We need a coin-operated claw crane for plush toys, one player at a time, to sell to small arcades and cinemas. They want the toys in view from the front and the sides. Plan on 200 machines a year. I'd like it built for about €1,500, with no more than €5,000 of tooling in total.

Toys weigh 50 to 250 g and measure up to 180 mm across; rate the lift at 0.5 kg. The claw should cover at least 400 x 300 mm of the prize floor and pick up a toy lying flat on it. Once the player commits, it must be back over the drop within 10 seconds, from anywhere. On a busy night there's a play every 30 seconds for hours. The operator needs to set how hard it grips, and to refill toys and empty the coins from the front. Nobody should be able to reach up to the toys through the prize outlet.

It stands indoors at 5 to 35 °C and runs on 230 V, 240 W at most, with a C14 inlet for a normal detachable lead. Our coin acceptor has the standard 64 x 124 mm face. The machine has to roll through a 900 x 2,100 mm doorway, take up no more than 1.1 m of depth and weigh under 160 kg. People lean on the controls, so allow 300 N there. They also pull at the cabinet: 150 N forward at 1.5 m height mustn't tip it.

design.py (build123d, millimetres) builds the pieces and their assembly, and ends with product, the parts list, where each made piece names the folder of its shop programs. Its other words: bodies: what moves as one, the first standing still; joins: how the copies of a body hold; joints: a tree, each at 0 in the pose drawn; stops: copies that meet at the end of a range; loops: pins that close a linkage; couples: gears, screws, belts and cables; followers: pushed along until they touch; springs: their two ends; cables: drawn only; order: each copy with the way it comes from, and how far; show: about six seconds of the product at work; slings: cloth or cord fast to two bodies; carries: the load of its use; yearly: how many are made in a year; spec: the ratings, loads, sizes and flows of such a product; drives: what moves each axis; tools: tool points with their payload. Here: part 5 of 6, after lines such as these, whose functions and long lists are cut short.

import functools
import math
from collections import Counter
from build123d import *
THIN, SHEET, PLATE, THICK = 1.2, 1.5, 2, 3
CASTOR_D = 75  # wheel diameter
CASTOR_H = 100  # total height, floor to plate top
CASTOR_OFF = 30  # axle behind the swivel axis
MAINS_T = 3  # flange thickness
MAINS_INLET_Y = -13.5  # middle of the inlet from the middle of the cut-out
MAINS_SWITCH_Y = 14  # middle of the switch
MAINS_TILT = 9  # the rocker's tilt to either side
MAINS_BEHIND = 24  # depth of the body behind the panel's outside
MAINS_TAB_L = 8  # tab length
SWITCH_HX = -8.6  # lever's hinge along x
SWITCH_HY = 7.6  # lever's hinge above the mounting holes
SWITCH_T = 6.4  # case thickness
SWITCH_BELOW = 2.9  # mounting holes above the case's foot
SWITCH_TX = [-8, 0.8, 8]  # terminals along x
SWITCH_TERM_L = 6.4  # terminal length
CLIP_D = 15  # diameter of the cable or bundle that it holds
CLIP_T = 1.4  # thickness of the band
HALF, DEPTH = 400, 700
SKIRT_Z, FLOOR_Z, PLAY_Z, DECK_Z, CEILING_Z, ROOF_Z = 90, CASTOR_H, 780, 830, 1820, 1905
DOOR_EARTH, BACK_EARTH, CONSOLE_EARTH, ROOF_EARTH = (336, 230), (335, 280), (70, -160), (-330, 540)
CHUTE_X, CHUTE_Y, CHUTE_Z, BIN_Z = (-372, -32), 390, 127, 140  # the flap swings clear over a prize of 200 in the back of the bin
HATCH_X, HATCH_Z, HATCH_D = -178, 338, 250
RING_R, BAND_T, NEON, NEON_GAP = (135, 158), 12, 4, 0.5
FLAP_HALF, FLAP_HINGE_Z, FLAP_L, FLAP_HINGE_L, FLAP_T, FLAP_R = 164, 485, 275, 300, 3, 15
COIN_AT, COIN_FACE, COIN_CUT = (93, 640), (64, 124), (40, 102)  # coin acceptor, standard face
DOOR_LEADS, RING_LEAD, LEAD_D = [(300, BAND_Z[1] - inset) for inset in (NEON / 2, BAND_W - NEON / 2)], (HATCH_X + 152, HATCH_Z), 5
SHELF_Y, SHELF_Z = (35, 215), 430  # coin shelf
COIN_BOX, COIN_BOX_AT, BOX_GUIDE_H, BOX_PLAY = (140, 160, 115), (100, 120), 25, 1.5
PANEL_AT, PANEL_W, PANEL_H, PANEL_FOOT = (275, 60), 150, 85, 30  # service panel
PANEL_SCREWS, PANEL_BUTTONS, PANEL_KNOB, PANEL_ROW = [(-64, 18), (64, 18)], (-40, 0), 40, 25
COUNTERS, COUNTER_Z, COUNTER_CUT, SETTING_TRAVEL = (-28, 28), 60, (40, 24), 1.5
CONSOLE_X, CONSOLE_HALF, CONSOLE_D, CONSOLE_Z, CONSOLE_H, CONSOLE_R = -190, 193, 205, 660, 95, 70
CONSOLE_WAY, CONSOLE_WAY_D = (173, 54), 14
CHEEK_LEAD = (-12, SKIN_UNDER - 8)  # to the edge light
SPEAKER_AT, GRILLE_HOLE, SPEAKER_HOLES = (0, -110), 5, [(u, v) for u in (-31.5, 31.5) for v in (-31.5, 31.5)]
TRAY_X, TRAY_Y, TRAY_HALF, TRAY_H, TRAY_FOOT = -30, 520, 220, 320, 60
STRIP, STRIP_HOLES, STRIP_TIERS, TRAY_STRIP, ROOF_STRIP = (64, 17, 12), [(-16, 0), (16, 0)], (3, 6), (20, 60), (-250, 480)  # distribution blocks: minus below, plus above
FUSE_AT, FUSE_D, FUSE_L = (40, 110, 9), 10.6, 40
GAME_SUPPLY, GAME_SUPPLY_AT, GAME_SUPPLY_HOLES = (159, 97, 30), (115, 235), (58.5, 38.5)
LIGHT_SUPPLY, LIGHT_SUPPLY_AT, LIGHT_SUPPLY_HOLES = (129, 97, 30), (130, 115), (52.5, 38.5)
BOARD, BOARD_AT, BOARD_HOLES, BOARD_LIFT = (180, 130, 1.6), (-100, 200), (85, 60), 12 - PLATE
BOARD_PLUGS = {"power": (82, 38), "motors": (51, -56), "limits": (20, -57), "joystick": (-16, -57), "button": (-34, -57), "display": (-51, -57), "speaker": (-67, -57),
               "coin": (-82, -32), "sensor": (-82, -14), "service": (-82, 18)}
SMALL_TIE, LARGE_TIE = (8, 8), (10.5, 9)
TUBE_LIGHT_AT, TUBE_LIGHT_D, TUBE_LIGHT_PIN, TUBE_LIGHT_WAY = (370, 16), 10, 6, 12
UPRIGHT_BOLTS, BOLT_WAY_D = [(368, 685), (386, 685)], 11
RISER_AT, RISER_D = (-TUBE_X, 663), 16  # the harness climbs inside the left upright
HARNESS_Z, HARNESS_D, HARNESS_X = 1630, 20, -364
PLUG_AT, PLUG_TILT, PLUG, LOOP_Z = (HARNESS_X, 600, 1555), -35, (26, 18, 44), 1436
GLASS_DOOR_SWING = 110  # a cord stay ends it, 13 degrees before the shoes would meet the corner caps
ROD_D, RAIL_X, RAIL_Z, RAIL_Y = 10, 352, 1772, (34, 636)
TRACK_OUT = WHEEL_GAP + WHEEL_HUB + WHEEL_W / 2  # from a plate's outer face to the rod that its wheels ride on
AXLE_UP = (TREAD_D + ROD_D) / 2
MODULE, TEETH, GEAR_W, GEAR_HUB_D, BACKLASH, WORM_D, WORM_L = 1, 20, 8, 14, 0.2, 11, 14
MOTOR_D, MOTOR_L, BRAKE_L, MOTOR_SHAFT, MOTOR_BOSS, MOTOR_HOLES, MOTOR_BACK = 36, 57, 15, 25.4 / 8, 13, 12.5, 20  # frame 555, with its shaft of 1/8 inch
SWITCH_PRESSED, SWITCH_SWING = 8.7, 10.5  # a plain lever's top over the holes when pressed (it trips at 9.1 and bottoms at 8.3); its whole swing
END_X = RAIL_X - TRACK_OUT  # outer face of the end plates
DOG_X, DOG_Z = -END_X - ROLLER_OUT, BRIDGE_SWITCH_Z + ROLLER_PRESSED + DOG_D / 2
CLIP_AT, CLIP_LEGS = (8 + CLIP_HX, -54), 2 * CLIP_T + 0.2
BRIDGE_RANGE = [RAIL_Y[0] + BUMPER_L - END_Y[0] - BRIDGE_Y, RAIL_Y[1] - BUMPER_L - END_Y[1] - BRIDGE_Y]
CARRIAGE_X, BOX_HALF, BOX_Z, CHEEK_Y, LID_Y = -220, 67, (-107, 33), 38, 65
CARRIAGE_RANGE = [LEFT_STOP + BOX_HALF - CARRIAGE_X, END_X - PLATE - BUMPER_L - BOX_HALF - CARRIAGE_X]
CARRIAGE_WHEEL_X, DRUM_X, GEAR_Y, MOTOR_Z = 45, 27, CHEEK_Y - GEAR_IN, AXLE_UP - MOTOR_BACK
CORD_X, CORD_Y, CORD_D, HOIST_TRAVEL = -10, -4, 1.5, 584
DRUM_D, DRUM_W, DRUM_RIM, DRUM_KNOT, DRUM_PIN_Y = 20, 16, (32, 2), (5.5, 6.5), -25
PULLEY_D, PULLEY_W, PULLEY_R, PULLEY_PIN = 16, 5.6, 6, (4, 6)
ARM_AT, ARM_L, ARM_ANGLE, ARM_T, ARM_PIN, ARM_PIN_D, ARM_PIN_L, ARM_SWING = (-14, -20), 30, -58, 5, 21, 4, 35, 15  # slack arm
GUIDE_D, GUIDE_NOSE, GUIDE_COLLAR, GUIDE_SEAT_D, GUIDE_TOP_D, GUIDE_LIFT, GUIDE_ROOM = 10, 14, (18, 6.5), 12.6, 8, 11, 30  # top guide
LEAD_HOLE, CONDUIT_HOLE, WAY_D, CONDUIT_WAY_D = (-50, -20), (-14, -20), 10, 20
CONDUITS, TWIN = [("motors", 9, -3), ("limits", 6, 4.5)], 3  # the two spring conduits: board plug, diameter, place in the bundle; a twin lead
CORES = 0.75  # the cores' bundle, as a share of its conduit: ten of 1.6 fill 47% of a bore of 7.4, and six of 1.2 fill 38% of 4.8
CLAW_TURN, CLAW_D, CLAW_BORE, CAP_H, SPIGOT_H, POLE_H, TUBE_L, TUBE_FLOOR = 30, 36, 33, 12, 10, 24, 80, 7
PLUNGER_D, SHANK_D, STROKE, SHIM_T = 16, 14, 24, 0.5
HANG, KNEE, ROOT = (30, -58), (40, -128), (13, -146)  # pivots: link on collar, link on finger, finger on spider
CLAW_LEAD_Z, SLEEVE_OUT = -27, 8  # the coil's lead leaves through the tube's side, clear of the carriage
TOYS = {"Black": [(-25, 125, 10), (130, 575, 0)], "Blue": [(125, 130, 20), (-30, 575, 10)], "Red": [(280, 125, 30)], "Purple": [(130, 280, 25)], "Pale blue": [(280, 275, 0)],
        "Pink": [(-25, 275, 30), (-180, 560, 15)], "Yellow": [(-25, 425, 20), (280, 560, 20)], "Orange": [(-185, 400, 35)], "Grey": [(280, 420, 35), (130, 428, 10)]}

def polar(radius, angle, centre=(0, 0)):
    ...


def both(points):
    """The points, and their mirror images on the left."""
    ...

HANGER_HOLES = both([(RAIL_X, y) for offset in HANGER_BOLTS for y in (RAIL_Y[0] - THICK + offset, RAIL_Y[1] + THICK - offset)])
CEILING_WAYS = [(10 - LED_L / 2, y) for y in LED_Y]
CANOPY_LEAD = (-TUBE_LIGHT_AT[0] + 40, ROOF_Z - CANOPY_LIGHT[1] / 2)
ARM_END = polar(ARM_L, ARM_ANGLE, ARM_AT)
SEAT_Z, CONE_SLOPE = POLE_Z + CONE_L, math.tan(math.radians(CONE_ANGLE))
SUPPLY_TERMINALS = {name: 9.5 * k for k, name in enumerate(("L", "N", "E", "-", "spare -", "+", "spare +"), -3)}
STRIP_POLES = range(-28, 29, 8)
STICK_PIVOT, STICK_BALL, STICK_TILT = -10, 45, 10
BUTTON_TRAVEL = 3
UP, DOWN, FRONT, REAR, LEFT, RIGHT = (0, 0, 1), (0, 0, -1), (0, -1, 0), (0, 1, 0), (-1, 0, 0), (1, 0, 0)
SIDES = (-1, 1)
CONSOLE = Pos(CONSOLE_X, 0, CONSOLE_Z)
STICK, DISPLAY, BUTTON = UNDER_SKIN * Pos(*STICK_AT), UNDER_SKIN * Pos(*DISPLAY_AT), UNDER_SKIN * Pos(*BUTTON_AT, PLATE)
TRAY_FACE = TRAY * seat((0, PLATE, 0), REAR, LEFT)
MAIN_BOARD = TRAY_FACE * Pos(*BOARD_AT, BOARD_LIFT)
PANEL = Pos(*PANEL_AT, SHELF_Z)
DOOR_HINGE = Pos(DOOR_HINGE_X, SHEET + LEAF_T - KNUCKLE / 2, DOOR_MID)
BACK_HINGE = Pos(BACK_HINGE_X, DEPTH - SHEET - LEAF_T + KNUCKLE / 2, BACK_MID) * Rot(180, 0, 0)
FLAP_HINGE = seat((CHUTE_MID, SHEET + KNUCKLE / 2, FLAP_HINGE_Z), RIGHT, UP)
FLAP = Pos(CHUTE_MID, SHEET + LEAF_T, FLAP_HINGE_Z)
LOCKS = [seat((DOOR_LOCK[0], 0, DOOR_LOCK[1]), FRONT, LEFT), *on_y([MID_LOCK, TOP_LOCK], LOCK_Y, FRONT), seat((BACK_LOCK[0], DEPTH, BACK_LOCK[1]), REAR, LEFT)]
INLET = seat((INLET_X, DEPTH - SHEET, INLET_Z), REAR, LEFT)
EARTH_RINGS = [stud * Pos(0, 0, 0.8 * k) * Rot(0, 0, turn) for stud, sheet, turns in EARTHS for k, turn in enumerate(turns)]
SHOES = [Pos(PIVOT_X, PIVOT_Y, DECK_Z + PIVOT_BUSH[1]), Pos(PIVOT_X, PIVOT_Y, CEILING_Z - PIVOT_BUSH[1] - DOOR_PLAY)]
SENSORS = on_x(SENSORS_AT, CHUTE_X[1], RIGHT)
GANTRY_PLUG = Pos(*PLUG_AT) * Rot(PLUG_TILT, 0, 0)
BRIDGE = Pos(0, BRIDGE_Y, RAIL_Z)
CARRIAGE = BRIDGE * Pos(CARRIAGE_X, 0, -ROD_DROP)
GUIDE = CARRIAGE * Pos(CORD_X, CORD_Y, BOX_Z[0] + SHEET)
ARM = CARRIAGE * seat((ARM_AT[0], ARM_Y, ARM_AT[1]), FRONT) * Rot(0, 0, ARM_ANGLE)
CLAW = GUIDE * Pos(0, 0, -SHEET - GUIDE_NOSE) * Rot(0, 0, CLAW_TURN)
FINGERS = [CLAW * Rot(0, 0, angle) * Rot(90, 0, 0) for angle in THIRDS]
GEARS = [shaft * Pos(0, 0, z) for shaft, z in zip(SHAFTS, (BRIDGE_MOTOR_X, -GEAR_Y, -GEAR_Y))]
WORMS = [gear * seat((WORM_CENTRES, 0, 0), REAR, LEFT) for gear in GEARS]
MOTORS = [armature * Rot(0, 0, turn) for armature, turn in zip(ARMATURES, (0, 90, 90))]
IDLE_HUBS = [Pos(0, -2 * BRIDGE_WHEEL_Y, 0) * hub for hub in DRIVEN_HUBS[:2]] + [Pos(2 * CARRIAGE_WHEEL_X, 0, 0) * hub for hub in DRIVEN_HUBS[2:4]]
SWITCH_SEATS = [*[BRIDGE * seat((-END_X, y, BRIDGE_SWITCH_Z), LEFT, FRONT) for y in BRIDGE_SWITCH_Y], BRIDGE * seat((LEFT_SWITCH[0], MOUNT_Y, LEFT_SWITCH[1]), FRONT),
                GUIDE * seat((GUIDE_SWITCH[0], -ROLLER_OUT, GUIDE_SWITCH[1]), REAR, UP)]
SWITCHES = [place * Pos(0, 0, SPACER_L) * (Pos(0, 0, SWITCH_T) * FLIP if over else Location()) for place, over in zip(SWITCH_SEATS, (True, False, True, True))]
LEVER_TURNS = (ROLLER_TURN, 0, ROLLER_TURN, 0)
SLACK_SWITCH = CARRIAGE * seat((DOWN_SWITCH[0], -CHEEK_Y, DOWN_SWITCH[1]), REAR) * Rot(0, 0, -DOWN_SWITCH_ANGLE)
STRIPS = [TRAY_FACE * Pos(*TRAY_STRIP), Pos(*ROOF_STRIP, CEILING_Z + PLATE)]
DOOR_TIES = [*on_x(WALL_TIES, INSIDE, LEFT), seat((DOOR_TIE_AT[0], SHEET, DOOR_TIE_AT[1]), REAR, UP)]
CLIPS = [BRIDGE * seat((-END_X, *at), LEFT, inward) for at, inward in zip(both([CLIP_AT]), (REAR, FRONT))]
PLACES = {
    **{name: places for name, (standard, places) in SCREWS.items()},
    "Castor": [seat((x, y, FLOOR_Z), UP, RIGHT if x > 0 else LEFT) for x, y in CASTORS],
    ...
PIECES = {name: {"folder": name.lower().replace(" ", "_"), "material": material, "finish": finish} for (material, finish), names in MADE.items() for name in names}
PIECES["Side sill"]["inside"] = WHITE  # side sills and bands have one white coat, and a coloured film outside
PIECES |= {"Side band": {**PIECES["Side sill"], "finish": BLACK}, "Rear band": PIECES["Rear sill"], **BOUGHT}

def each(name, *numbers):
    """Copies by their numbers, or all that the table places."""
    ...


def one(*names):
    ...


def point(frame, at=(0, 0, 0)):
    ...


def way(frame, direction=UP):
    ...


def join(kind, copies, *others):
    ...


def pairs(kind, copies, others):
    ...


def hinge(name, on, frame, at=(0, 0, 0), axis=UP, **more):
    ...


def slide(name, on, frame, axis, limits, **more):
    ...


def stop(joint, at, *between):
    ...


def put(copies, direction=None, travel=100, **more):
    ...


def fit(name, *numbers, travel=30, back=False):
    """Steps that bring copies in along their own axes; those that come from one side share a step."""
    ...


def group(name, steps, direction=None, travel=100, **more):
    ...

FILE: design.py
def switch_on(k):
    pair = (2 * k - 1, 2 * k)
    return fit("Switch spacer", *pair) + put([f"Limit switch{part}-{k}" for part in ("", " lever", " terminals")], way(SWITCH_SEATS[k - 1]), 60) + fit("Switch screw, thread lock", *pair) + fit("Switch nut", *pair, travel=5)


def dog_on(k):
    return fit("Switch dog", k) + fit("Dog screw, thread lock", k)


def strip_on(k):
    return fit("Strip nut", 2 * k - 1, 2 * k) + fit("Distribution block", k) + fit("Strip screw", 2 * k - 1, 2 * k)


def earth_on(k, *rings):
    return [step for ring in rings for step in fit("Earth terminal", ring, travel=100)] + fit("Earth nut", k, travel=100)


def shelf_on(k):
    return put(f"Toy shelf-{k}", FRONT, 150) + fit("Acrylic washer", 2 * k + 3, 2 * k + 4) + fit("Shelf screw", 2 * k - 1, 2 * k) + fit("Shelf nut", 2 * k - 1, 2 * k)


def lock_on(k, plug, cam, behind, path, cam_path=None):
    """path: the way to the lock's back with its door shut."""
    back = [step for copy in (*behind, f"Lock nut-{k}") for step in put(copy, path=path)]
    return put([f"Lock barrel-{k}", plug], way(LOCKS[k - 1])) + back + put(cam, path=cam_path or path) + put(f"Cam screw, thread lock-{k}", path=path)


def glass_lock_on(k, name, cam, cam_path=None):
    plate = group(f"{name} lock plate", put(f"{name} lock plate-1") + put(f"Edge pad-{k}", LEFT, 10), FRONT)
    return (fit("Lock sleeve", k) + fit("Lock gasket", k) + plate
            + lock_on(k + 1, f"{name} lock plug-1", cam, (f"Lock gasket-{k + 2}", f"Lock washer-{k}"), [[0, 30, 0], [0, 0, -150], [200, 0, 0]], cam_path))


def pane_on(k, sill, pane, band, side, inward):
    """Sill, pane and band come from outside as one, and are screwed from inside."""
    numbers, onward = (3 * k - 2, 3 * k - 1, 3 * k), [*inward, [0, -DEPTH, 0]]
    return (group(f"glazing {k}", put(sill) + fit("Setting block", 2 * k - 1, 2 * k, travel=100) + put(pane, UP) + put(band, UP), side)
            + put(each("Sill screw", *numbers), path=[[0, 0, 285], *onward]) + put(each("Band screw", *numbers), path=[[0, 0, -130], *onward]))


def motor_on(k):
    parts = one("Hoist motor", "Hoist motor rotor") if k == 3 else [f"Travel motor-{k}", f"Travel motor rotor-{k}"]
    return group(f"motor {k}", put(parts) + put(f"Worm-{k}", way(MOTORS[k - 1]), 40) + fit("Worm screw, thread lock", k), way(MOTORS[k - 1], DOWN), 120) + fit("Motor screw, thread lock", 2 * k - 1, 2 * k)


def wheel_on(k):
    return group(f"wheel {k}", put(f"Wheel-{k}") + put(f"Tyre-{k}", in_place="wound"), way(PLACES["Wheel"][k - 1]), 40)


def idler_on(k):
    return fit("Wheel axle", k, travel=40) + wheel_on(k + 4) + fit("Wheel washer", k) + fit("Wheel screw", k, travel=40) + fit("Wheel nut", k, travel=12)


def finger_on(k):
    out, eyes = way(FINGERS[k - 1]), (2 * k - 1, 2 * k)
    return (put(f"Link bush-{eyes[0]}", out, 10) + group(f"finger {k}", put(f"Finger-{k}") + put(f"Link bush-{eyes[1]}", out, 10) + put(f"Finger sleeve-{k}", way(PLACES["Finger sleeve"][k - 1], LEFT), 50), way(FINGERS[k - 1], RIGHT), 40)
            + fit("Finger pin", k) + put(f"Claw link-{eyes[0]}", way(FINGERS[k - 1], DOWN), 10) + put(f"Claw link-{eyes[1]}", out, 10) + fit("Link screw", *eyes, travel=15) + fit("Link nut", *eyes, travel=10))


FINGER_BODIES = {f"finger {k}": [f"Finger-{k}", f"Finger sleeve-{k}"] for k in (1, 2, 3)}
LINK_BODIES = {f"link {k}": [c for name in ("Claw link", "Link bush", "Link screw", "Link nut") for c in each(name, 2 * k - 1, 2 * k)] for k in (1, 2, 3)}
IDLERS = ("left bridge idler", "right bridge idler", "rear carriage idler", "front carriage idler")
ROTORS = {"bridge": "bridge axle", "carriage": "carriage axle", "hoist": "hoist"}
LIMITS = {"front switch": "Switch dog-1", "back switch": "Switch dog-2", "left switch": "Switch dog-3", "up switch": "Top guide-1"}  # and what presses each
SERVICE_DOOR_SWING, REAR_DOOR_SWING, FLAP_SWING, FINGER_SWING = 125, 170, 90, 43
CORD_R = (DRUM_D + CORD_D) / 2
WINDING = math.radians(CORD_R)  # mm of cord for each degree of the drum
AXLE_RPM = 3800 / TEETH
TOY_COPIES = [copy for colour in TOYS for copy in each(f"{colour} toy")]
BODIES = {
    "cabinet": one("Base shell"),
    "bridge": one("Left bridge plate", "Right bridge plate", "Bridge motor mount", "Travel motor") + each("Bridge rod", 1, 2) + each("Stop sleeve", 1, 2) + each("Rod screw, thread lock") + each("Mount screw, thread lock")
              + each("Bumper", 5, 6, 7, 8) + each("Limit switch", 1, 2, 3) + each("Limit switch terminals", 1, 2, 3) + each("Switch screw, thread lock", *range(1, 7)) + each("Belt", 1, 2)
              + each("Switch spacer", *range(1, 7)) + each("Retaining plate") + each("Retainer screw, thread lock") + each("Retainer nut")
              + each("Switch nut", *range(1, 7)) + each("Mount nut") + each("Cable clip") + each("Clip washer") + each("Clip screw") + each("Clip nut")
              + [c for name in ("Motor screw, thread lock", "Shaft bush", "Wheel axle", "Wheel screw", "Wheel washer", "Wheel nut") for c in each(name, 1, 2)],
    "bridge axle": one("Bridge shaft", "Worm gear") + each("Wheel", 1, 2) + each("Tyre", 1, 2) + each("Cross pin", 1, 2, 3),
    "bridge rotor": one("Travel motor rotor", "Worm", "Worm screw, thread lock"),
    "carriage": one("Front carriage plate", "Rear carriage plate", "Motor deck", "Carriage belly", "Carriage grommet", "Claw lead grommet", "Hoist motor", "Pulley post", "Arm post", "Guide bracket", "Arm spring", "Guide spring") + ["Travel motor-2"]
                + each("Carriage lid", 1, 2) + each("Pulley bolt", 1, 3) + ["Limit switch-4", "Limit switch terminals-4", "Switch dog-3", "Dog screw, thread lock-3"] + one("Slack switch", "Slack switch terminals")
                + each("Switch screw, thread lock", 7, 8) + each("Switch spacer", 7, 8) + each("Slack switch screw, thread lock") + each("Switch nut", 7, 8, 9, 10)
                + [c for name in ("Carriage screw, thread lock", "Lid standoff", "Lid screw", "Post screw, thread lock", "Guide screw, thread lock", "Deck nut", "Belly nut", "Lid nut", "Guide nut") for c in each(name)]
                + each("Motor screw, thread lock", 3, 4, 5, 6) + each("Shaft bush", 3, 4, 5, 6) + [c for name in ("Wheel axle", "Wheel screw", "Wheel washer", "Wheel nut") for c in each(name, 3, 4)],
    "carriage axle": ["Carriage axle-1", "Worm gear-2"] + each("Wheel", 3, 4) + each("Tyre", 3, 4) + each("Cross pin", 4, 5, 6),
    "carriage rotor": ["Travel motor rotor-2", "Worm-2", "Worm screw, thread lock-2"],
    **{name: [f"Wheel-{k}", f"Tyre-{k}"] for k, name in enumerate(IDLERS, 5)},
    "hoist": ["Drum shaft-1", "Drum-1", "Worm gear-3"] + each("Cross pin", 7, 8),
    "hoist rotor": ["Hoist motor rotor-1", "Worm-3", "Worm screw, thread lock-3"],
    "pulley": ["Pulley-1"], "slack arm": ["Slack arm-1", "Arm dowel-1", "Pulley bolt-2"], "arm pulley": ["Pulley-2"], "top guide": ["Top guide-1"],
    **{name: [f"Limit switch lever-{k}"] for k, name in enumerate(LIMITS, 1)}, "down switch": one("Slack switch lever"),
    "claw": one("Claw cap", "Claw tube", "Plunger bush", "Claw coil", "Claw lead sleeve", "Claw collar", "Claw spring") + each("Cap screw, thread lock") + each("Collar screw, thread lock"),
    "grip": one("Plunger", "Plunger shim", "Spring washer", "Claw spider", "Spider screw, thread lock") + each("Finger pin"),
    **FINGER_BODIES, **LINK_BODIES,
    "glass door": one("Glass door", "Lower pivot shoe", "Upper pivot shoe", "Mid lock plate", "Top lock plate", "Stay screw, thread lock") + each("Lock barrel", 2, 3) + each("Lock nut", 2, 3)
                  + [c for name in ("Shoe screw", "Lock gasket", "Lock sleeve", "Lock washer", "Edge pad") for c in each(name)],
    "mid lock": ["Mid lock plug-1", "Short lock cam-2", "Cam screw, thread lock-2"], "top lock": ["Top lock plug-1", "Long lock cam-1", "Cam screw, thread lock-3"],
    "service door": one("Service door", "Door hinge moving leaf", "Door band", "Outer door light", "Inner door light", "Lock barrel", "Lock nut", "Coin acceptor")
                    + each("Coin acceptor screw") + each("Coin acceptor nut") + each("Lead bush", 2, 3) + ["Earth stud-5", "Earth terminal-7", "Earth nut-5", "Small cable tie-3"],
    "service lock": one("Service lock plug", "Short lock cam", "Cam screw, thread lock"),
    "rear door": one("Rear door", "Rear hinge moving leaf") + each("Hinge stud", 5, 6, 7, 8) + each("Hinge nut", 5, 6, 7, 8) + ["Lock barrel-4", "Lock nut-4", "Earth stud-6", "Earth terminal-8", "Earth nut-6"],
    "rear lock": ["Rear lock plug-1", "Short lock cam-3", "Cam screw, thread lock-4"],
    "prize flap": one("Prize flap", "Flap hinge moving leaf") + each("Hinge stud", 1, 2, 3, 4) + each("Flap washer") + each("Hinge nut", 1, 2, 3, 4),
    "joystick": one("Joystick lever", "Joystick ball"), "button": one("Button dome"), "mains switch": one("Mains switch rocker"),
    **{f"setting button {k}": [f"Setting button-{k}"] for k in (1, 2)},
    **{f"castor {part} {k}": [f"Castor {part}-{k}"] for part in ("fork", "wheel", "pedal") for k in (1, 2, 3, 4)},
}
JOINTS = [
    slide("bridge", "cabinet", BRIDGE, REAR, BRIDGE_RANGE),
    slide("carriage", "bridge", CARRIAGE, RIGHT, CARRIAGE_RANGE),
    hinge("hoist", "carriage", GEARS[2], range=[-GUIDE_LIFT / WINDING, HOIST_TRAVEL / WINDING]),
    {"name": "claw", "type": "cord", "on": "carriage", "moves": "claw", "at": point(GUIDE, (0, 0, GUIDE_ROOM)), "axis": DOWN, "range": [-GUIDE_LIFT, HOIST_TRAVEL]},
    slide("grip", "claw", CLAW, UP, [0, STROKE]),
    *[hinge(f"finger {k}", "grip", finger, ROOT, range=[-FINGER_SWING, 0]) for k, finger in enumerate(FINGERS, 1)],
    *[hinge(f"link {k}", "claw", finger, HANG) for k, finger in enumerate(FINGERS, 1)],
    hinge("bridge axle", "bridge", GEARS[0], axis=DOWN), hinge("carriage axle", "carriage", GEARS[1], axis=DOWN),
    *[hinge(f"{axis} rotor", on, worm) for axis, on, worm in zip(ROTORS, ("bridge", "carriage", "carriage"), WORMS)],
    *[hinge(name, on, hub, (0, 0, TRACK_OUT), axis) for name, on, hub, axis in zip(IDLERS, ("bridge", "bridge", "carriage", "carriage"), IDLE_HUBS, (UP, DOWN, UP, DOWN))],
    hinge("pulley", "carriage", PLACES["Pulley"][0]),
    hinge("slack arm", "carriage", ARM, range=[0, ARM_SWING], holds_by="load"),
    hinge("arm pulley", "slack arm", PLACES["Pulley"][1]),
    slide("top guide", "carriage", GUIDE, UP, [0, GUIDE_LIFT]),
    *[hinge(name, on, switch, (SWITCH_HX, SWITCH_HY, SWITCH_T / 2), DOWN, range=[-turn, SWITCH_SWING - turn])
      for name, on, switch, turn in zip((*LIMITS, "down switch"), 3 * ["bridge"] + 2 * ["carriage"], (*SWITCHES, SLACK_SWITCH), (*LEVER_TURNS, 0))],
    hinge("glass door", "cabinet", SHOES[0], axis=DOWN, range=[0, GLASS_DOOR_SWING], after={"mid lock": 90, "top lock": 90}),
    hinge("mid lock", "glass door", LOCKS[1], range=[0, 90], holds_by=["Mid lock plug-1", "Lock barrel-2"]),
    hinge("top lock", "glass door", LOCKS[2], range=[0, 90], holds_by=["Top lock plug-1", "Lock barrel-3"]),
    hinge("service door", "cabinet", DOOR_HINGE, range=[0, SERVICE_DOOR_SWING], after={"service lock": 90}),
    hinge("service lock", "service door", LOCKS[0], range=[0, 90], holds_by=["Service lock plug-1", "Lock barrel-1"]),
    hinge("rear door", "cabinet", BACK_HINGE, range=[0, REAR_DOOR_SWING], after={"rear lock": 90}),
    hinge("rear lock", "rear door", LOCKS[3], range=[0, 90], holds_by=["Rear lock plug-1", "Lock barrel-4"]),
    hinge("prize flap", "cabinet", FLAP_HINGE, range=[0, FLAP_SWING], holds_by="hand"),
    {**hinge("joystick", "cabinet", STICK, (0, 0, STICK_PIVOT), range=[-STICK_TILT, STICK_TILT], holds_by=one("Joystick lever", "Joystick base")), "type": "ball"},
    slide("button", "cabinet", BUTTON, DOWN, [0, BUTTON_TRAVEL], holds_by=one("Button dome", "Button housing")),
    *[slide(f"setting button {k}", "cabinet", switch, DOWN, [0, SETTING_TRAVEL], holds_by=[f"Setting button-{k}", f"Setting switch-{k}"]) for k, switch in enumerate(PLACES["Setting switch"], 1)],
    hinge("mains switch", "cabinet", INLET, (0, MAINS_SWITCH_Y, MAINS_T - 1), REAR, range=[0, 2 * MAINS_TILT], holds_by=one("Mains switch rocker", "Mains inlet")),
    *[hinge(f"castor fork {k}", "cabinet", castor) for k, castor in enumerate(PLACES["Castor"], 1)],
    *[hinge(f"castor wheel {k}", f"castor fork {k}", castor, (-CASTOR_OFF, 0, CASTOR_D / 2 - CASTOR_H), REAR) for k, castor in enumerate(PLACES["Castor"], 1)],
    *[hinge(f"castor pedal {k}", f"castor fork {k}", castor, (-CASTOR_OFF - 0.2 * CASTOR_D, 0, 0.99 * CASTOR_D - CASTOR_H + 6), FRONT, range=[0, 15], holds_by=[f"Castor pedal-{k}", f"Castor fork-{k}"])
      for k, castor in enumerate(PLACES["Castor"], 1)],
]
DECK_RAILS = one("Left deck rail", "Right deck rail", "Front deck rail", "Rear deck rail")
JOINS = [
    # MIG stitch welds; hinges, jambs, angles, nuts and skin studs are resistance welded. The welded base is coated black, and then white from the play floor up
    *join("weld", one("Base floor", "Play floor", "Chute", "Chute side", "Chute floor", "Coin shelf", "Door jamb", "Rear jamb", "Flap hinge fixed leaf", "Door hinge fixed leaf", "Rear hinge fixed leaf") + DECK_RAILS[:3], "Base shell-1"),
    *join("weld", DECK_RAILS[2:], *DECK_RAILS[:2]),
    *join("weld", one("Chute side", "Chute floor", "Chute baffle", "Coin shelf"), "Chute-1"), *join("weld", one("Chute floor", "Chute baffle"), "Chute side-1"),
    *pairs("weld", one("Coin box guide", "Lock keeper", "Service door"), ["Coin shelf-1", "Corner post-2", "Door hinge moving leaf-1"]),
    *pairs("weld", each("Corner post", 1, 2), DECK_RAILS[:2]),
    *join("weld", each("Guard angle", 1, 2) + DECK_RAILS, "Play floor-1"),
    *join("weld", each("Castor pad"), "Base floor-1"), *pairs("weld", each("Weld nut"), [pad for pad in each("Castor pad") for _ in range(4)]),
    *pairs("press", each("Earth stud"), 4 * one("Base floor") + one("Service door", "Rear door", "Console tray", "Ceiling")),
    *pairs("press", each("Hinge stud"), 4 * one("Flap hinge moving leaf") + 4 * one("Rear door")),
    *join("weld", one("Left console cheek", "Right console cheek"), "Console tray-1"),
    *join("weld", each("Skin stud"), "Console skin-1"),
    *pairs("weld", each("Upright back", 1, 2), one("Left upright", "Right upright")),
    *join("press", each("Console nut"), "Base shell-1"),
    *join("press", each("Upright nut", 1, 2, 5, 6), "Upright back-1"), *join("press", each("Upright nut", 3, 4, 7, 8), "Upright back-2"),
    *join("press", each("Board standoff") + each("Strip nut", 1, 2), "Electrics tray-1"), *join("press", each("Strip nut", 3, 4) + each("Stay nut") + each("Light bush"), "Ceiling-1"),
    *pairs("press", each("Retainer nut"), 2 * one("Left bridge plate") + 2 * one("Right bridge plate")), *pairs("press", each("Light bush"), each("Corner light", 1, 2)),
    *join("press", each("Mount nut"), "Bridge motor mount-1"), *join("press", each("Deck nut"), "Motor deck-1"), *join("press", each("Belly nut"), "Carriage belly-1"),
    *join("press", each("Guide nut"), "Guide bracket-1"), *pairs("press", each("Lid nut"), 2 * one("Front carriage plate") + 2 * one("Rear carriage plate")),
    *join("press", one("Plunger bush", "Claw lead sleeve"), "Claw tube-1"),
    *pairs("press", each("Pivot bush"), one("Front deck rail", "Ceiling")),
    *pairs("press", each("Shaft bush"), one("Left bridge plate", "Right bridge plate") + 2 * one("Rear carriage plate", "Front carriage plate")),
    *pairs("press", each("Cross pin"), 3 * one("Bridge shaft") + 3 * one("Carriage axle") + 2 * one("Drum shaft")),
    *pairs("press", each("Bumper"), 2 * each("Rail", 1, 2) + 2 * each("Bridge rod", 1, 2)),
    *join("press", each("Finger pin"), "Claw spider-1"), *join("press", "Arm dowel-1", "Slack arm-1"),
    *pairs("press", each("Tyre", *range(1, 9)), each("Wheel")),  # stretched into their seats
    *pairs("press", each("Lead bush"), one("Base shell", "Service door", "Service door", "Right console cheek", "Ceiling", "Ceiling", "Canopy")),
    *pairs("press", each("Riser bush"), one("Play floor", "Left deck rail", "Ceiling")),
    *pairs("press", one("Harness grommet", "Carriage grommet", "Claw lead grommet"), one("Left upright", "Carriage belly", "Carriage belly")),
    *pairs("press", each("Finger sleeve"), each("Finger", 1, 2, 3)),
    *join("snap", each("Counter"), "Service panel-1"), *join("snap", "Mains inlet-1", "Base floor-1"), *join("clamp", "Light fuse-1", "Large cable tie-3"),
    # Glazing silicone, foam tape under the lights, trim and tie mounts, epoxy under the shim, solvent cement on acrylic; their thickness is left out
    *pairs("glue", each("Side pane", 1, 2) + one("Rear pane"), each("Side sill", 1, 2) + one("Rear sill")),
    *pairs("glue", each("Side pane", 1, 2) + one("Rear pane"), each("Side band", 1, 2) + one("Rear band")),
    *pairs("glue", each("Setting block"), each("Side sill", 1, 1, 2, 2) + each("Rear sill", 1, 1)), *pairs("glue", each("Edge pad"), one("Mid lock plate", "Top lock plate")),
    *pairs("glue", each("Small cable tie"), one("Base shell", "Base shell", "Service door")), *pairs("glue", each("Large cable tie"), one("Chute", "Chute", "Electrics tray")),
    *pairs("glue", one("Hatch ring", "Door band", "Canopy light", "Joystick bezel", "Plunger shim"), one("Base shell", "Service door", "Canopy", "Console skin", "Plunger")),
    *join("glue", one("Outer hatch light", "Inner hatch light"), "Base shell-1"), *join("glue", one("Outer door light", "Inner door light"), "Service door-1"),
    *join("glue", "Console light-1", *one("Left console cheek", "Right console cheek")), *join("glue", each("Ceiling light", 1, 2), "Ceiling-1"),
    *join("glue", "Door bumper-1", "Front sill-1"), *pairs("glue", each("Shelf divider", 1, 2), each("Toy shelf", 1, 2)),
    *pairs("rests", each("Shelf bracket"), 2 * one("Left upright", "Right upright")),  # hooked into the slots
    *join("rests", "Coin box-1", "Coin shelf-1"), *join("rests", TOY_COPIES, "Play floor-1"),
]

CLAW_STEPS = (
    put("Claw tube-1") + put("Claw collar-1", DOWN) + fit("Collar screw, thread lock") + put("Plunger bush-1", UP) + put("Claw coil-1", UP) + put("Plunger-1", UP, 150) + put("Plunger shim-1", UP) + put("Claw cap-1", UP) + fit("Cap screw, thread lock") + put("Claw lead sleeve-1", way(CLAW, LEFT))
    + put("Claw spring-1", DOWN) + put("Spring washer-1", DOWN) + put("Claw spider-1", DOWN) + fit("Spider screw, thread lock") + finger_on(1) + finger_on(2) + finger_on(3))

CARRIAGE_STEPS = (
    put("Front carriage plate-1") + fit("Lid nut", 1, 2) + fit("Shaft bush", 4, 6) + put(one("Slack switch", "Slack switch lever", "Slack switch terminals"), REAR, 60) + fit("Slack switch screw, thread lock") + fit("Switch nut", 9, 10, travel=5)
    + put(one("Pulley post", "Arm post"), REAR) + fit("Post screw, thread lock") + put("Arm spring-1", REAR)
    + group("slack arm", put("Slack arm-1") + put("Arm dowel-1", FRONT) + put("Pulley-2", REAR) + fit("Pulley bolt", 2), REAR) + put("Pulley-1", REAR) + fit("Pulley bolt", 1, 3)
    + group("motor deck", put("Motor deck-1") + fit("Deck nut") + motor_on(2) + motor_on(3), REAR, 150) + fit("Carriage screw, thread lock", 1, 2) + idler_on(4)
    + put("Drum-1", UP) + put("Worm gear-2", LEFT, 60) + put("Worm gear-3", path=[[-3, 0, 0], [0, 0, 60]])
    + group("rear plate", put("Rear carriage plate-1") + fit("Lid nut", 3, 4) + fit("Shaft bush", 3, 5) + idler_on(3), REAR) + fit("Carriage screw, thread lock", 5, 6)
    + put(one("Carriage axle", "Drum shaft"), REAR, 150) + wheel_on(3) + wheel_on(4) + fit("Cross pin", 4, 5, 6, 7, 8, travel=14)
    + group("belly", put("Carriage belly-1") + fit("Belly nut") + dog_on(3) + put("Top guide-1", UP, 150) + put("Guide spring-1", UP, 150) + group("guide bracket", put("Guide bracket-1") + fit("Guide nut") + switch_on(4), UP, 150) + fit("Guide screw, thread lock")
            + put("Carriage grommet-1", LEFT) + put("Claw lead grommet-1", DOWN), DOWN, 160)
    + fit("Carriage screw, thread lock", 3, 4, 7, 8) + fit("Lid standoff") + put("Carriage lid-1", FRONT) + put("Carriage lid-2", REAR) + fit("Lid screw"))
BRIDGE_STEPS = (
    put("Left bridge plate-1") + fit("Retainer nut", 1, 2) + fit("Shaft bush", 1) + group("bridge motor", put("Bridge motor mount-1") + fit("Mount nut") + motor_on(1) + switch_on(3), RIGHT) + fit("Mount screw, thread lock") + idler_on(1)
    + switch_on(1) + switch_on(2) + fit("Cable clip") + fit("Clip washer") + fit("Clip screw") + fit("Clip nut")
    + put("Worm gear-1", UP) + put(each("Bridge rod", 1, 2), RIGHT) + fit("Rod screw, thread lock", 1, 2) + put(each("Stop sleeve", 1, 2), RIGHT, 700) + fit("Bumper", 5, 6, travel=700, back=True)
    + group("carriage", CARRIAGE_STEPS, RIGHT, 700) + fit("Bumper", 7, 8)
    + group("right bridge plate", put("Right bridge plate-1") + fit("Retainer nut", 3, 4) + fit("Shaft bush", 2) + idler_on(2), RIGHT) + fit("Rod screw, thread lock", 3, 4)
    + put("Bridge shaft-1", RIGHT, 750) + wheel_on(1) + wheel_on(2) + fit("Cross pin", 1, 2, 3, back=True) + put(each("Belt", 1, 2), in_place="wound")
    + put("Rail-1", path=[[0, 0, -21], [-60, 0, 0]]) + put("Rail-2", DOWN) + put("Retaining plate-1", LEFT) + put("Retaining plate-2", RIGHT) + fit("Retainer screw, thread lock") + fit("Bumper", 1, 2, 3, 4)
    + group("front hanger", put("Rail hanger-1") + dog_on(1), FRONT) + put("Rail hanger-2", FRONT) + group("rear hanger", put("Rail hanger-3") + dog_on(2), REAR) + put("Rail hanger-4", REAR) + fit("Rail screw, thread lock"))
TOP_STEPS = (
    put("Ceiling-1") + fit("Earth stud", 8, back=True) + earth_on(8, 10) + fit("Pivot bush", 2) + fit("Lead bush", 5, 6) + fit("Riser bush", 3) + fit("Stay nut") + put(each("Ceiling light", 1, 2), DOWN) + strip_on(2)
    + put(each("Canopy pillar", 1, 2, 3, 4), UP) + fit("Pillar screw", 1, 2, 3, 4) + group("gantry", BRIDGE_STEPS, DOWN, 250) + fit("Hanger screw") + [step for k, (x, y) in enumerate(HANGER_HOLES, 1) for step in put(f"Hanger nut-{k}", path=[[0, 0, -12], [-x / 4, 0, 0], [0, 0, -250]])] + group("claw", CLAW_STEPS, DOWN))
STAY_WAY = [[0, 0, -150], [0, 26, 0], [-200, 0, 0]]
DOOR_STEPS = (
    group("upper shoe", put("Upper pivot shoe-1") + fit("Shoe screw", 3, 4), DOWN) + put("Glass door-1", RIGHT, 760)
    + glass_lock_on(1, "Mid", "Short lock cam-2") + glass_lock_on(2, "Top", "Long lock cam-1", [[0, 2.2, 0], [0, 0, -150], [0, 28, 0], [200, 0, 0]])
    + put("Door stay-1", path=STAY_WAY) + put("Stay screw, thread lock-1", path=[STAY_WAY[1], STAY_WAY[0], STAY_WAY[2]]) + put("Stay screw, thread lock-2", path=STAY_WAY)
    + put("Header-1", path=[[0, 0, -130], [0, 10, 0], [760, 0, 0]]) + fit("Front screw", 4, 5, 6))
FRONT_WALL_WAY, REAR_WALL_WAY = ([[0, inward, 0], [0, 0, 750]] for inward in (30, -30))
BASE_STEPS = (
    put("Base shell-1") + fit("Console nut")
    + group("service door", put("Service door-1") + fit("Earth stud", 5, back=True) + put(one("Door hinge fixed leaf", "Door hinge moving leaf"), REAR), path=FRONT_WALL_WAY) + put("Door jamb-1", path=FRONT_WALL_WAY)
    + group("flap hinge", put(one("Flap hinge fixed leaf", "Flap hinge moving leaf")) + fit("Hinge stud", 1, 2, 3, 4, back=True), path=FRONT_WALL_WAY)
    + group("chute", put("Chute-1") + put("Chute side-1", LEFT) + put("Chute floor-1", DOWN) + put("Chute baffle-1", UP, 350), REAR, 750) + group("coin shelf", put("Coin shelf-1") + put("Coin box guide-1", UP), UP, 450)
    + put(one("Rear hinge fixed leaf", "Rear hinge moving leaf"), path=REAR_WALL_WAY) + put("Rear jamb-1", path=REAR_WALL_WAY)
    + group("base floor", put("Base floor-1") + put(each("Castor pad"), UP) + fit("Weld nut") + fit("Earth stud", 1, 2, 3, 4, back=True), DOWN, 120)
    + group("play floor", put("Play floor-1") + put(each("Guard angle", 1, 2), UP), UP) + [step for rail in DECK_RAILS for step in put(rail, UP)] + put(each("Corner post", 1, 2), UP) + put("Lock keeper-1", REAR))
# After the coating the flap comes down the chute cornerwise, and is swung on to its studs
FLAP_STEPS = (put("Prize flap-1", turn={"at": point(FLAP, (-FLAP_HALF, FLAP_T, 0)), "axis": list(UP), "angle": 43}, path=[[0, 12, 0], [0, 0, 285], [11, 30, 0], [0, 0, 400]])
              + fit("Flap washer") + fit("Hinge nut", 1, 2, 3, 4))
ORDER = (
    BASE_STEPS + [step for k in (1, 2, 3, 4) for step in put([f"Castor {part}-{k}" for part in ("plate", "fork", "wheel", "pedal")], DOWN)] + fit("Castor bolt") + FLAP_STEPS
    + fit("Lead bush", 1, 2, 3) + fit("Riser bush", 1, 2) + put("Hatch edging-1", FRONT) + put("Hatch ring-1", FRONT) + put(one("Outer hatch light", "Inner hatch light"), FRONT) + put("Door band-1", FRONT) + put(one("Outer door light", "Inner door light"), FRONT)
    + fit("Sensor nut", 1, 2) + fit("Prize sensor", travel=100) + fit("Sensor nut", 3, 4, travel=150) + fit("Small cable tie") + fit("Large cable tie", 1, 2)
    + lock_on(1, "Service lock plug-1", "Short lock cam-1", (), [[0, 17, 0], [0, 0, 60], [0, 750, 0]])
    + put("Coin acceptor-1", path=[[0, -64, 0], [0, -100, 0]]) + fit("Coin acceptor screw") + fit("Coin acceptor nut")
    + group("service panel", put("Service panel-1") + fit("Counter", travel=60) + put(each("Setting switch") + each("Setting button", 1, 2) + one("Volume potentiometer"), REAR) + fit("Control nut"), REAR, 700) + fit("Service panel screw")
    + put("Coin box-1", path=[[0, 0, BOX_GUIDE_H + 2], [0, 700, 0]])
    + group("electrics", put("Electrics tray-1") + fit("Board standoff", back=True) + put(one("Game power supply", "Light power supply", "Main board"), REAR) + fit("Supply screw") + fit("Board screw") + strip_on(1) + fit("Large cable tie", 3) + put("Light fuse-1", UP, 35), path=[[0, 0, 90], [0, 250, 0]])
    + fit("Tray screw", travel=100) + put(one("Mains inlet", "Mains switch rocker"), REAR) + earth_on(1, 1) + earth_on(2, 2, 3) + earth_on(3, 4, 5) + earth_on(4, 6) + earth_on(5, 7)
    + group("console tray", put("Console tray-1") + fit("Earth stud", 7, back=True) + earth_on(7, 9) + put("Left console cheek-1", LEFT) + put("Right console cheek-1", RIGHT) + fit("Lead bush", 4) + put("Speaker-1", UP) + fit("Speaker screw") + fit("Speaker nut"), FRONT)
    + fit("Console bolt") + put("Console grommet-1", FRONT) + put("Console light-1", FRONT, 250)
    + group("console skin", put("Console skin-1") + fit("Skin stud") + put(one("Joystick base", "Joystick lever"), DOWN) + put("Display-1", DOWN) + fit("Stud nut") + put("Joystick bezel-1", UP) + put("Joystick ball-1", UP)
            + put(one("Button housing", "Button dome"), UP) + put("Button nut-1", DOWN), UP) + fit("Skin screw")
    + fit("Pivot bush", 1) + group("lower shoe", put("Lower pivot shoe-1") + fit("Shoe screw", 1, 2), UP) + put("Front sill-1", UP) + fit("Front screw", 1, 2, 3) + fit("Door bumper")
    + put("Chute guard-1", UP) + fit("Acrylic washer", 1, 2, 3, 4) + fit("Guard screw") + fit("Guard nut")
    + group("left upright", put("Upright back-1") + fit("Upright nut", 1, 2, 5, 6) + put("Left upright-1", FRONT) + put("Harness grommet-1", FRONT), UP)
    + group("right upright", put("Upright back-2") + fit("Upright nut", 3, 4, 7, 8) + put("Right upright-1", FRONT), UP)
    + [step for k, (x, y) in enumerate(both(UPRIGHT_BOLTS), 1) for step in put(f"Deck bolt-{k}", path=[[0, 0, -100], [0, CHUTE_Y + 60 - y, 0], [-x / 4, 0, 0], [0, DEPTH, 0]])] + put("Gantry plug-1", FRONT)
    + put(each("Shelf bracket"), path=[[0, 0, 7], [0, -60, 0]]) + shelf_on(1) + shelf_on(2) + put(each("Shelf divider", 1, 2), REAR)
    + put(TOY_COPIES, UP, 200) + group("top", TOP_STEPS, UP, 500) + fit("Ceiling bolt")
    + pane_on(1, "Side sill-1", "Side pane-1", "Side band-1", LEFT, [[8, 0, 0]]) + pane_on(2, "Side sill-2", "Side pane-2", "Side band-2", RIGHT, [[-8, 0, 0]])
    + pane_on(3, *one("Rear sill", "Rear pane", "Rear band"), REAR, [[0, -100, 0], [120, 0, 0]])
    + DOOR_STEPS + put(each("Corner light", 1, 2), UP, 1050) + fit("Light bush") + group("canopy", put("Canopy-1") + fit("Lead bush", 7), UP) + fit("Pillar screw", 5, 6, 7, 8) + put("Canopy light-1", FRONT)
    + put(one("Left corner profile", "Right corner profile"), FRONT) + put(each("Corner cap", 1, 2) + each("Mirrored corner cap", 1, 2), FRONT) + fit("Acrylic washer", 9, 10) + fit("Corner screw")
    + group("rear door", put("Rear door-1") + fit("Hinge stud", 5, 6, 7, 8, back=True) + fit("Earth stud", 6, back=True) + earth_on(6, 8) + put(["Lock barrel-4", "Rear lock plug-1"], REAR) + fit("Lock nut", 4), REAR)
    + fit("Hinge nut", 5, 6, 7, 8) + put("Short lock cam-3", FRONT, 200) + fit("Cam screw, thread lock", 4, travel=12))


# ---------------------------------------------------------------- cables
def run(body, corners, frame=Location(), radius=10):
    """Stations of a cable that goes straight from corner to corner, and bends round each."""
    spots = [(frame * Pos(*corner)).position for corner in corners]
    ways = [(b - a).normalized() for a, b in zip(spots, spots[1:])]
    stations = [(spots[0], ways[0])]
    for spot, before, after in zip(spots[1:], ways, ways[1:]):
        back = radius * math.tan(math.radians(before.get_angle(after)) / 2)
        stations += [(spot - before * back, before), (spot + after * back, after)]
    return [[body, [round(v, 2) for v in spot], [round(v, 3) for v in heading]] for spot, heading in stations + [(spots[-1], ways[-1])]]


def cable(d, finish, *stretches):
    """Each stretch is a body and its corners, or a body, one point and the heading there."""
    through = [station for body, *rest in stretches for station in (run(body, rest[0], radius=3.3 * d) if len(rest) == 1 else [[body, *map(list, rest)]])]
    return {"d": d, "finish": finish, "through": through}


def spots(frame, *points):
    return [point(frame, at) for at in points]


def moved(points, by):
    return [[a + b for a, b in zip(at, by)] for at in points]


def terminal(supply, name, reach):
    """From a supply's screw outward."""
    (u, v), length = (GAME_SUPPLY_AT, GAME_SUPPLY[0]) if supply == "game" else (LIGHT_SUPPLY_AT, LIGHT_SUPPLY[0])
    return spots(TRAY_FACE, *[(u + length / 2 + out, v + SUPPLY_TERMINALS[name], 18.3) for out in (-5, reach)])


def tab(x, y, reach):
    """From a tab of the mains inlet forward."""
    return spots(INLET, *[(x, y, -MAINS_BEHIND - MAINS_TAB_L - out) for out in (0, reach)])


def ring_end(k, reach):
    return spots(EARTH_RINGS[k - 1], (13, 0, 1.65), (13 + reach, 0, 1.65))


def socket(name, reach, aside=0):
    """From a plug of the main board rearward."""
    x, y = BOARD_PLUGS[name]
    return spots(MAIN_BOARD, (x, y + aside, BOARD[2]), (x, y + aside, reach))


def pole(k, number, side, reach, tier=None):
    """From a terminal of a distribution block outward: a wire lies in its tier's clamp, and a twin lead parts at the face into both."""
    z, inside = (sum(STRIP_TIERS) / 2, 0) if tier is None else (STRIP_TIERS[tier], 6)
    return spots(STRIPS[k - 1], *[(STRIP_POLES[number], side * (STRIP[1] / 2 + out), z) for out in (-inside, reach)])


def light_feed(number, out=70):
    """From the tray's distribution block down, and rearward."""
    return pole(1, number, -1, 20) + spots(STRIPS[0], (STRIP_POLES[number], -30, out))


def switch_tag(switch, x, *onward):
    """From a tag of a switch outward, and on through corners in the switch's plane."""
    foot = -SWITCH_BELOW - SWITCH_TERM_L
    return spots(switch, *[(u, foot - out, SWITCH_T / 2) for u, out in ((x, 0), *onward)])


def motor_tag(k, x, reach=7):
    return spots(MOTORS[k - 1], *[(x, 0, -MOTOR_L - BRAKE_L * (k == 3) - 5 - out) for out in (0, reach)])


def over_tray(start, lane):
    """On from a point behind the tray, up and over its top edge."""
    x, y, z = start[-1]
    return start + [(x, y, OVER_TRAY_Z + lane), (x, TRAY_Y - 60, OVER_TRAY_Z + lane)]


def in_tie(tie, rise, aside, lift, *along):
    return spots(tie, *[(x, aside, rise + lift) for x in along])


def into_console(start, u, v):
    """Behind the chute, through the ties on its side, and through the grommet."""
    back, front = (in_tie(tie, LARGE_TIE[1], v, u, along) for tie, along in zip(PLACES["Large cable tie"], (70, -20)))
    return start + back + front + spots(CONSOLE, *[(CONSOLE_WAY[0] + u, y, CONSOLE_WAY[1] + v) for y in (25, -30)])


def onto_door(d, start, aside, lift, ending):
    """Through the ties on the right wall, in a hanging loop over the hinge, and up through the tie on the door."""
    back, front, door = (in_tie(tie, SMALL_TIE[1], aside, lift, *along) for tie, along in zip(DOOR_TIES, ((50,), (-50,), (-55, 35))))
    return cable(d, SHEATH, ("cabinet", over_tray(start, 0) + back + front + moved(front, (-5, 0, -70))), ("service door", [(325 + aside, 35 + lift, 610), *door, *ending]))


def up_the_riser(start, u, v):
    x, y = RISER_AT[0] + u, RISER_AT[1] + v
    return start + [(-330, y, 500), (x, y, 600), (x, y, DECK_Z + 60)]


def in_clip(k, aside, *heights):
    return spots(CLIPS[k - 1], *[(-aside, height * (-1 if k == 1 else 1), CLIP_D / 2 + CLIP_T) for height in heights])


def out_of_conduit(k, conduit):
    """Where the wires leave a conduit above a clip."""
    return in_clip(k, CONDUITS[conduit][2], CONDUIT_END, CONDUIT_END + 10)


def under_plate(y):
    """Down outside the left bridge plate, and in under its apron."""
    return spots(BRIDGE, (-END_X - 19, y, -29), (-END_X - 19, y, -72), (7 - END_X, y, -72))


def coiled(body, frame, turns, radius=9.5, pitch=7):
    """Stations of a coiled lead that hangs from the frame's origin."""
    at = lambda angle: (*polar(radius, angle), -pitch * angle / 360)
    return [(body, point(frame, at(angle)), way(frame, polar(1, angle + 90) + (-pitch / (2 * math.pi * radius),))) for angle in range(0, round(360 * turns) + 1, 90)]


OVER_TRAY_Z, CONDUIT_END = FLOOR_Z + TRAY_H + 40, 13
WIRE, MOTOR_WIRE, SWITCH_WIRE, SHEATH = 2, 1.6, 1.2, "black rubber"
BROWN, BLUE, GREEN, RED = "brown plastic", "blue plastic", "#8cb428 plastic", "red plastic"
SWITCH_TAGS = SWITCH_TX[::2]  # common and normally closed: a broken wire stops the motor
IN_CARRIAGE = point(CARRIAGE, (14 - BOX_HALF, *CONDUIT_HOLE))
CORD_WAY = [(DRUM_X, AXLE_UP + CORD_R), (CORD_X - 1.5, AXLE_UP + PULLEY_R - 0.5), (ARM_END[0] + PULLEY_R + 0.4, ARM_END[1]), (CORD_X, BOX_Z[0] + SHEET + GUIDE_ROOM + 5), (CORD_X, BOX_Z[0] + SHEET + GUIDE_ROOM)]
PANEL_SPLICE, RING_SPLICE = (PANEL_AT[0], PANEL_AT[1] + 120, SHELF_Z + 45), (RING_LEAD[0], -BAND_T / 2, HATCH_Z)

# Rails: 230 V, 1.1 A from the inlet through its slow 2.5 A fuse and two-pole switch to both supplies, whose covered terminals face the locked rear door.
#   Earth to a stud of its own in the floor, and from three more to the supplies, the ceiling, the console and both steel doors.
#   48 V, 3.3 A from the game supply to the main board, which makes 24 V 3 A (motors, brake), 12 V 1 A (coin acceptor, counters, button lamp, sound) and 5 V 0.3 A (logic, display, sensors).
#   12 V, 8.5 A from the light supply through a 6.3 A fuse to two distribution blocks, and from there by a twin lead to each light (57 W, 4.8 A).
# Bridge, carriage and hoist motors (24 V, 0.7 A, 1.2 A at the driver's limit): one DRV8871 and one fuse each, "motors" plug, large conduit.
# Hoist brake (24 V, 0.17 A): its own MOSFET, diode and two cores; it lifts before the motor starts, and drops when the driver has stopped it.
# Claw coil (48 V, 1.5 A to close and lift, then half of that to carry): MOSFET with PWM, fuse and diode, "motors" plug, large conduit and coiled lead. The grip is set in a menu, with the service panel's buttons.
# Front, back, left, down and up switches: inputs with pull-ups, "limits" plug, small conduit. To the right the board counts the run time from home, and cuts the motor at the full travel.
# Joystick, button, display, speaker, coin acceptor, prize sensors (both on one input), service panel (two buttons, volume, two counters): a plug each, no two alike.
CABLES = [
    # Mains and earth
    *[wire for name, x, colour in (("L", 1, BROWN), ("N", -1, BLUE)) for wire in (
        cable(WIRE, colour, ("cabinet", tab(7 * x, MAINS_INLET_Y - 2, 14) + tab(4 * x, MAINS_SWITCH_Y - 3.5, 14)[::-1])),
        cable(WIRE, colour, ("cabinet", tab(4 * x, MAINS_SWITCH_Y + 3.5, 40) + terminal("light", name, 40)[::-1])))],
    *[cable(WIRE, colour, ("cabinet", terminal("light", name, reach) + terminal("game", name, reach)[::-1])) for name, colour, reach in (("L", BROWN, 26), ("N", BLUE, 22), ("E", GREEN, 18))],
    cable(WIRE, GREEN, ("cabinet", tab(0, MAINS_INLET_Y + 2, 25) + ring_end(1, 22)[::-1])),
    cable(WIRE, GREEN, ("cabinet", ring_end(2, 30) + [(-320, 585, 150)] + terminal("light", "E", 70)[::-1])),
    cable(WIRE, GREEN, ("cabinet", up_the_riser(ring_end(3, 20) + [(-235, 650, 220)], 4, 3) + [(RISER_AT[0] + 4, RISER_AT[1] + 3, CEILING_Z + 25)] + ring_end(10, 40)[::-1])),
    cable(WIRE, GREEN, ("cabinet", ring_end(4, 20) + [(290, 140, 125), (375, 50, 135)]), ("service door", [(345, 30, 165), (DOOR_EARTH[0], 20, 175)] + ring_end(7, 20)[::-1])),
    cable(WIRE, GREEN, ("cabinet", into_console(ring_end(5, 30) + [(60, 440, 420)], 0, 0) + ring_end(9, 40)[::-1])),
    cable(WIRE, GREEN, ("cabinet", ring_end(6, 25) + [(345, 650, 135), (362, 680, 195)]), ("rear door", [(355, 688, 225), (BACK_EARTH[0], 690, 235)] + ring_end(8, 15)[::-1])),
    # 48 V to the board, 12 V to the lights
    *[cable(WIRE, colour, ("cabinet", terminal("game", name, 14 + lane) + spots(TRAY_FACE, (208 + lane, 300 + lane, 40), (10, 300 + lane, 45)) + socket("power", 35, lane / 2)[::-1])) for name, colour, lane in (("-", SHEATH, -4), ("+", RED, 4))],
    cable(WIRE, SHEATH, ("cabinet", terminal("light", "-", 14) + spots(TRAY_FACE, (208.5, 178, 18.3), (TRAY_STRIP[0] + STRIP_POLES[4], 178, 10)) + pole(1, 4, 1, 30, tier=0)[::-1])),
    cable(WIRE, RED, ("cabinet", terminal("light", "+", 10) + spots(TRAY_FACE, (204.5, 173, 18.3), (FUSE_AT[0], 173, FUSE_AT[2]), (FUSE_AT[0], FUSE_AT[1] + FUSE_L / 2, FUSE_AT[2])))),
    cable(WIRE, RED, ("cabinet", spots(TRAY_FACE, (FUSE_AT[0], FUSE_AT[1] + FUSE_L / 2, FUSE_AT[2]), (FUSE_AT[0], FUSE_AT[1] - 10, FUSE_AT[2])) + pole(1, 6, 1, 12, tier=1)[::-1])),
    cable(TWIN, SHEATH, ("cabinet", over_tray(light_feed(0), 0) + [(RING_LEAD[0] + 8, 340, HATCH_Z), (RING_LEAD[0], 30, HATCH_Z), RING_SPLICE])),
    *[cable(TWIN, SHEATH, ("cabinet", [RING_SPLICE, (HATCH_X + radius, *RING_SPLICE[1:])])) for radius in RING_R],
    *[onto_door(TWIN, light_feed(k), 1.8 * side, 1.3, [(x - 25 * side, 35, z - 12), (x, 35, z), (x, 0, z)]) for k, side, (x, z) in zip((2, 3), SIDES, DOOR_LEADS)],
    cable(TWIN, SHEATH, ("cabinet", into_console(over_tray(light_feed(4), 3.5), 0, 3.5) + spots(CONSOLE, (170, -55, 70), (180, *CHEEK_LEAD), (CONSOLE_HALF, *CHEEK_LEAD)))),
    cable(TWIN, SHEATH, ("cabinet", up_the_riser(light_feed(6, 80) + spots(STRIPS[0], (STRIP_POLES[6], 200, 80)), 0, 4.5) + [(RISER_AT[0], RISER_AT[1] + 4.5, CEILING_Z + 35)] + pole(2, 0, 1, 30)[::-1])),
    *[cable(TWIN, SHEATH, ("cabinet", pole(2, k, -1, 20) + [(0.6 * x, 60, CEILING_Z + 35), (x, y, CEILING_Z + 35), (x, y, CEILING_Z + 5)])) for k, (x, y) in zip((2, 7), both([TUBE_LIGHT_AT]))],
    *[cable(TWIN, SHEATH, ("cabinet", pole(2, k, side, 15) + [(x + 25, y, CEILING_Z + 30), (x, y, CEILING_Z + 30), (x, y, CEILING_Z)])) for k, side, (x, y) in zip((0, 5), (-1, 1), CEILING_WAYS)],
    cable(TWIN, SHEATH, ("cabinet", pole(2, 5, -1, 20) + [(CANOPY_LEAD[0], 60, CANOPY_LEAD[1]), (CANOPY_LEAD[0], 0, CANOPY_LEAD[1])])),
    # Console, coin acceptor, prize sensors and service panel
    *[cable(TWIN, SHEATH, ("cabinet", into_console(over_tray(socket(name, 50), v), u, v) + ending)) for name, u, v, ending in (
        ("joystick", -3.3, 1, spots(CONSOLE, (-60, -25, 50)) + spots(STICK, (55, 0, -35), (27, 0, -35))),
        ("button", 3.3, 1, spots(BUTTON, (35, 0, -70), (0, 0, -70), (0, 0, -48))),
        ("display", -2, -2.8, spots(DISPLAY, (60, 30, -40), (0, 15, -40), (0, 15, -14))),
        ("speaker", 2, -2.8, spots(CONSOLE, (80, -30, 28), (60, SPEAKER_AT[1], 28), (25, SPEAKER_AT[1], 28))))],
    onto_door(4, socket("coin", 50), 0, -2, [(200, 80, COIN_AT[1]), (COIN_AT[0] + 19, 80, COIN_AT[1])]),
    *[cable(TWIN, SHEATH, ("cabinet", over_tray(socket("sensor", 55, 3 * side), 6) + spots(sensor, (150, 0, out), (0, 0, out), (0, 0, 38)))) for sensor, side, out in zip(SENSORS, SIDES, (75, 60))],
    cable(5, SHEATH, ("cabinet", over_tray(socket("service", 60), 12) + [(PANEL_SPLICE[0], 300, PANEL_SPLICE[2]), PANEL_SPLICE])),
    *[cable(TWIN, SHEATH, ("cabinet", [PANEL_SPLICE, moved([PANEL_SPLICE], (0, -15, 0))[0]] + spots(PANEL, (x, back + 25, z), (x, back, z))))
      for x, z, back in [(x, PANEL_ROW, SHEET + 12) for x in (*PANEL_BUTTONS, PANEL_KNOB)] + [(x, COUNTER_Z, 48) for x in COUNTERS]],
    # Gantry: up the left upright to the plug, in a loop to the bridge, over from clip to clip, and in another loop to the carriage
    *[wire for name, d, aside in CONDUITS for wire in (
        cable(CORES * d, SHEATH, ("cabinet", up_the_riser(socket(name, 90) + [(-150, 640, 300)], aside, -1) + [(HARNESS_X + aside, 680, DECK_Z + 200), (HARNESS_X + aside, 680, HARNESS_Z), (HARNESS_X + aside, 625, HARNESS_Z)]
              + spots(GANTRY_PLUG, (aside, 0, PLUG[2]), (aside, 0, PLUG[2] / 2)))),
        cable(d, "chrome", ("cabinet", point(GANTRY_PLUG, (aside, 0, -PLUG[2] / 2)), way(GANTRY_PLUG, DOWN)), ("cabinet", (aside - 355, 438 + 8 * aside, LOOP_Z), FRONT), ("bridge", in_clip(2, aside, -30, CONDUIT_END))),
        cable(CORES * d, SHEATH, ("bridge", *in_clip(2, aside, CONDUIT_END), UP), ("bridge", *in_clip(2, -CLIP_AT[0], CONDUIT_END + CLIP_AT[0] + aside), FRONT),
              ("bridge", *in_clip(1, aside, CONDUIT_END), DOWN)),
        cable(d, "chrome", ("bridge", in_clip(1, aside, CONDUIT_END, -255)), ("bridge", point(BRIDGE, (-327, -4, LOOP_Z - RAIL_Z - 10 - aside)), (0.707, 0.707, 0)),
              ("carriage", spots(CARRIAGE, (-BOX_HALF - 20 + 0.7 * aside, 20 + 0.7 * aside, -280), (-BOX_HALF - 31, CONDUIT_HOLE[0] + aside, CONDUIT_HOLE[1]), (14 - BOX_HALF, CONDUIT_HOLE[0] + aside, CONDUIT_HOLE[1])))))],
    *[cable(SWITCH_WIRE, SHEATH, ("bridge", out_of_conduit(k, 1) + spots(BRIDGE, (DOG_X, 45 * side, -31), (DOG_X, 50 * side, -70)) + switch_tag(SWITCHES[k - 1], x, (x, 10 + x / 8))[::-1])) for k, side in enumerate(SIDES, 1) for x in SWITCH_TAGS],
    *[cable(SWITCH_WIRE, SHEATH, ("bridge", out_of_conduit(2, 1) + under_plate(8 + x / 8) + switch_tag(SWITCHES[2], x, (x, 14))[::-1])) for x in SWITCH_TAGS],
    *[cable(MOTOR_WIRE, colour, ("bridge", out_of_conduit(1, 0) + under_plate(x / 12 - 6) + spots(BRIDGE, (7 - END_X, -43, -50)) + motor_tag(1, x, 12)[::-1])) for x, colour in ((-12, RED), (12, SHEATH))],
    *[cable(MOTOR_WIRE, colour, ("carriage", [IN_CARRIAGE] + spots(CARRIAGE, (-56, -10, -45), (-56, 24, -85)) + motor_tag(k, side * x, 12)[::-1])) for k, x in ((2, 12), (3, 12), (3, 4)) for side, colour in zip(SIDES, (RED, SHEATH))],
    *[cable(SWITCH_WIRE, SHEATH, ("carriage", [IN_CARRIAGE] + spots(CARRIAGE, (-36, -26, -66), (-10, -30, -62), (25, -33, -45)) + switch_tag(SLACK_SWITCH, x, (x, 6 - x / 8), (18, 6 - x / 8))[::-1])) for x in SWITCH_TAGS],
    *[cable(SWITCH_WIRE, SHEATH, ("carriage", [IN_CARRIAGE] + switch_tag(SWITCHES[3], x, (x, 11 + x / 8))[::-1])) for x in SWITCH_TAGS],
    # The coiled lead to the claw, and the hoist cord: braided polyester, 600 N, knotted at the drum and in the claw's pole
    cable(TWIN, SHEATH, ("carriage", [IN_CARRIAGE] + spots(CARRIAGE, (*LEAD_HOLE, -85), (*LEAD_HOLE, -135))), *coiled("carriage", CARRIAGE * Pos(*LEAD_HOLE, -165) * Rot(0, 0, 180), 13),
          ("carriage", point(CARRIAGE, (LEAD_HOLE[0] + 2, -38, -274)), RIGHT), ("claw", spots(CLAW, (-34, -17, -70), (-37, 0, CLAW_LEAD_Z), (0.2 - CLAW_BORE / 2, 0, CLAW_LEAD_Z)))),
    cable(CORD_D, "white fabric", ("carriage", spots(CARRIAGE, *[(x, CORD_Y, z) for x, z in CORD_WAY])), ("claw", spots(CLAW, (0, 0, 0), (0, 0, SEAT_Z + 8)))),
]
product = {
    "name": "Claw crane vending machine",
    "yearly": 200,
    "pieces": PIECES,
    "bodies": BODIES,
    "joins": JOINS,
    "joints": JOINTS,

    "stops": [
        stop("bridge", BRIDGE_RANGE[0], "Left bridge plate-1", "Bumper-1"), stop("bridge", BRIDGE_RANGE[1], "Left bridge plate-1", "Bumper-3"),
        stop("carriage", CARRIAGE_RANGE[0], "Front carriage plate-1", "Bumper-5"), stop("carriage", CARRIAGE_RANGE[1], "Front carriage plate-1", "Bumper-7"),
        stop("grip", 0, "Plunger-1", "Plunger bush-1"), stop("grip", STROKE, "Plunger shim-1", "Claw cap-1"),
        stop("top guide", 0, "Top guide-1", "Carriage belly-1"), stop("top guide", GUIDE_LIFT, "Top guide-1", "Guide bracket-1"),
        stop("slack arm", 0, "Arm dowel-1", "Front carriage plate-1"), stop("slack arm", ARM_SWING, "Arm dowel-1", "Front carriage plate-1"),
        stop("glass door", 0, "Glass door-1", "Door bumper-1"), stop("service door", 0, "Service door-1", "Door jamb-1"), stop("rear door", 0, "Rear door-1", "Rear jamb-1"),
        stop("prize flap", 0, "Flap hinge moving leaf-1", "Base shell-1"), stop("prize flap", FLAP_SWING, "Prize flap-1", "Chute baffle-1"),
        stop("button", 0, "Button dome-1", "Button housing-1"), stop("button", BUTTON_TRAVEL, "Button dome-1", "Button housing-1"),
        *[stop(f"setting button {k}", at, f"Setting button-{k}", f"Setting switch-{k}") for k in (1, 2) for at in (0, SETTING_TRAVEL)],
    ],
    "loops": [{"between": [f"link {k}", f"finger {k}"], "at": point(finger, KNEE), "axis": way(finger)} for k, finger in enumerate(FINGERS, 1)],
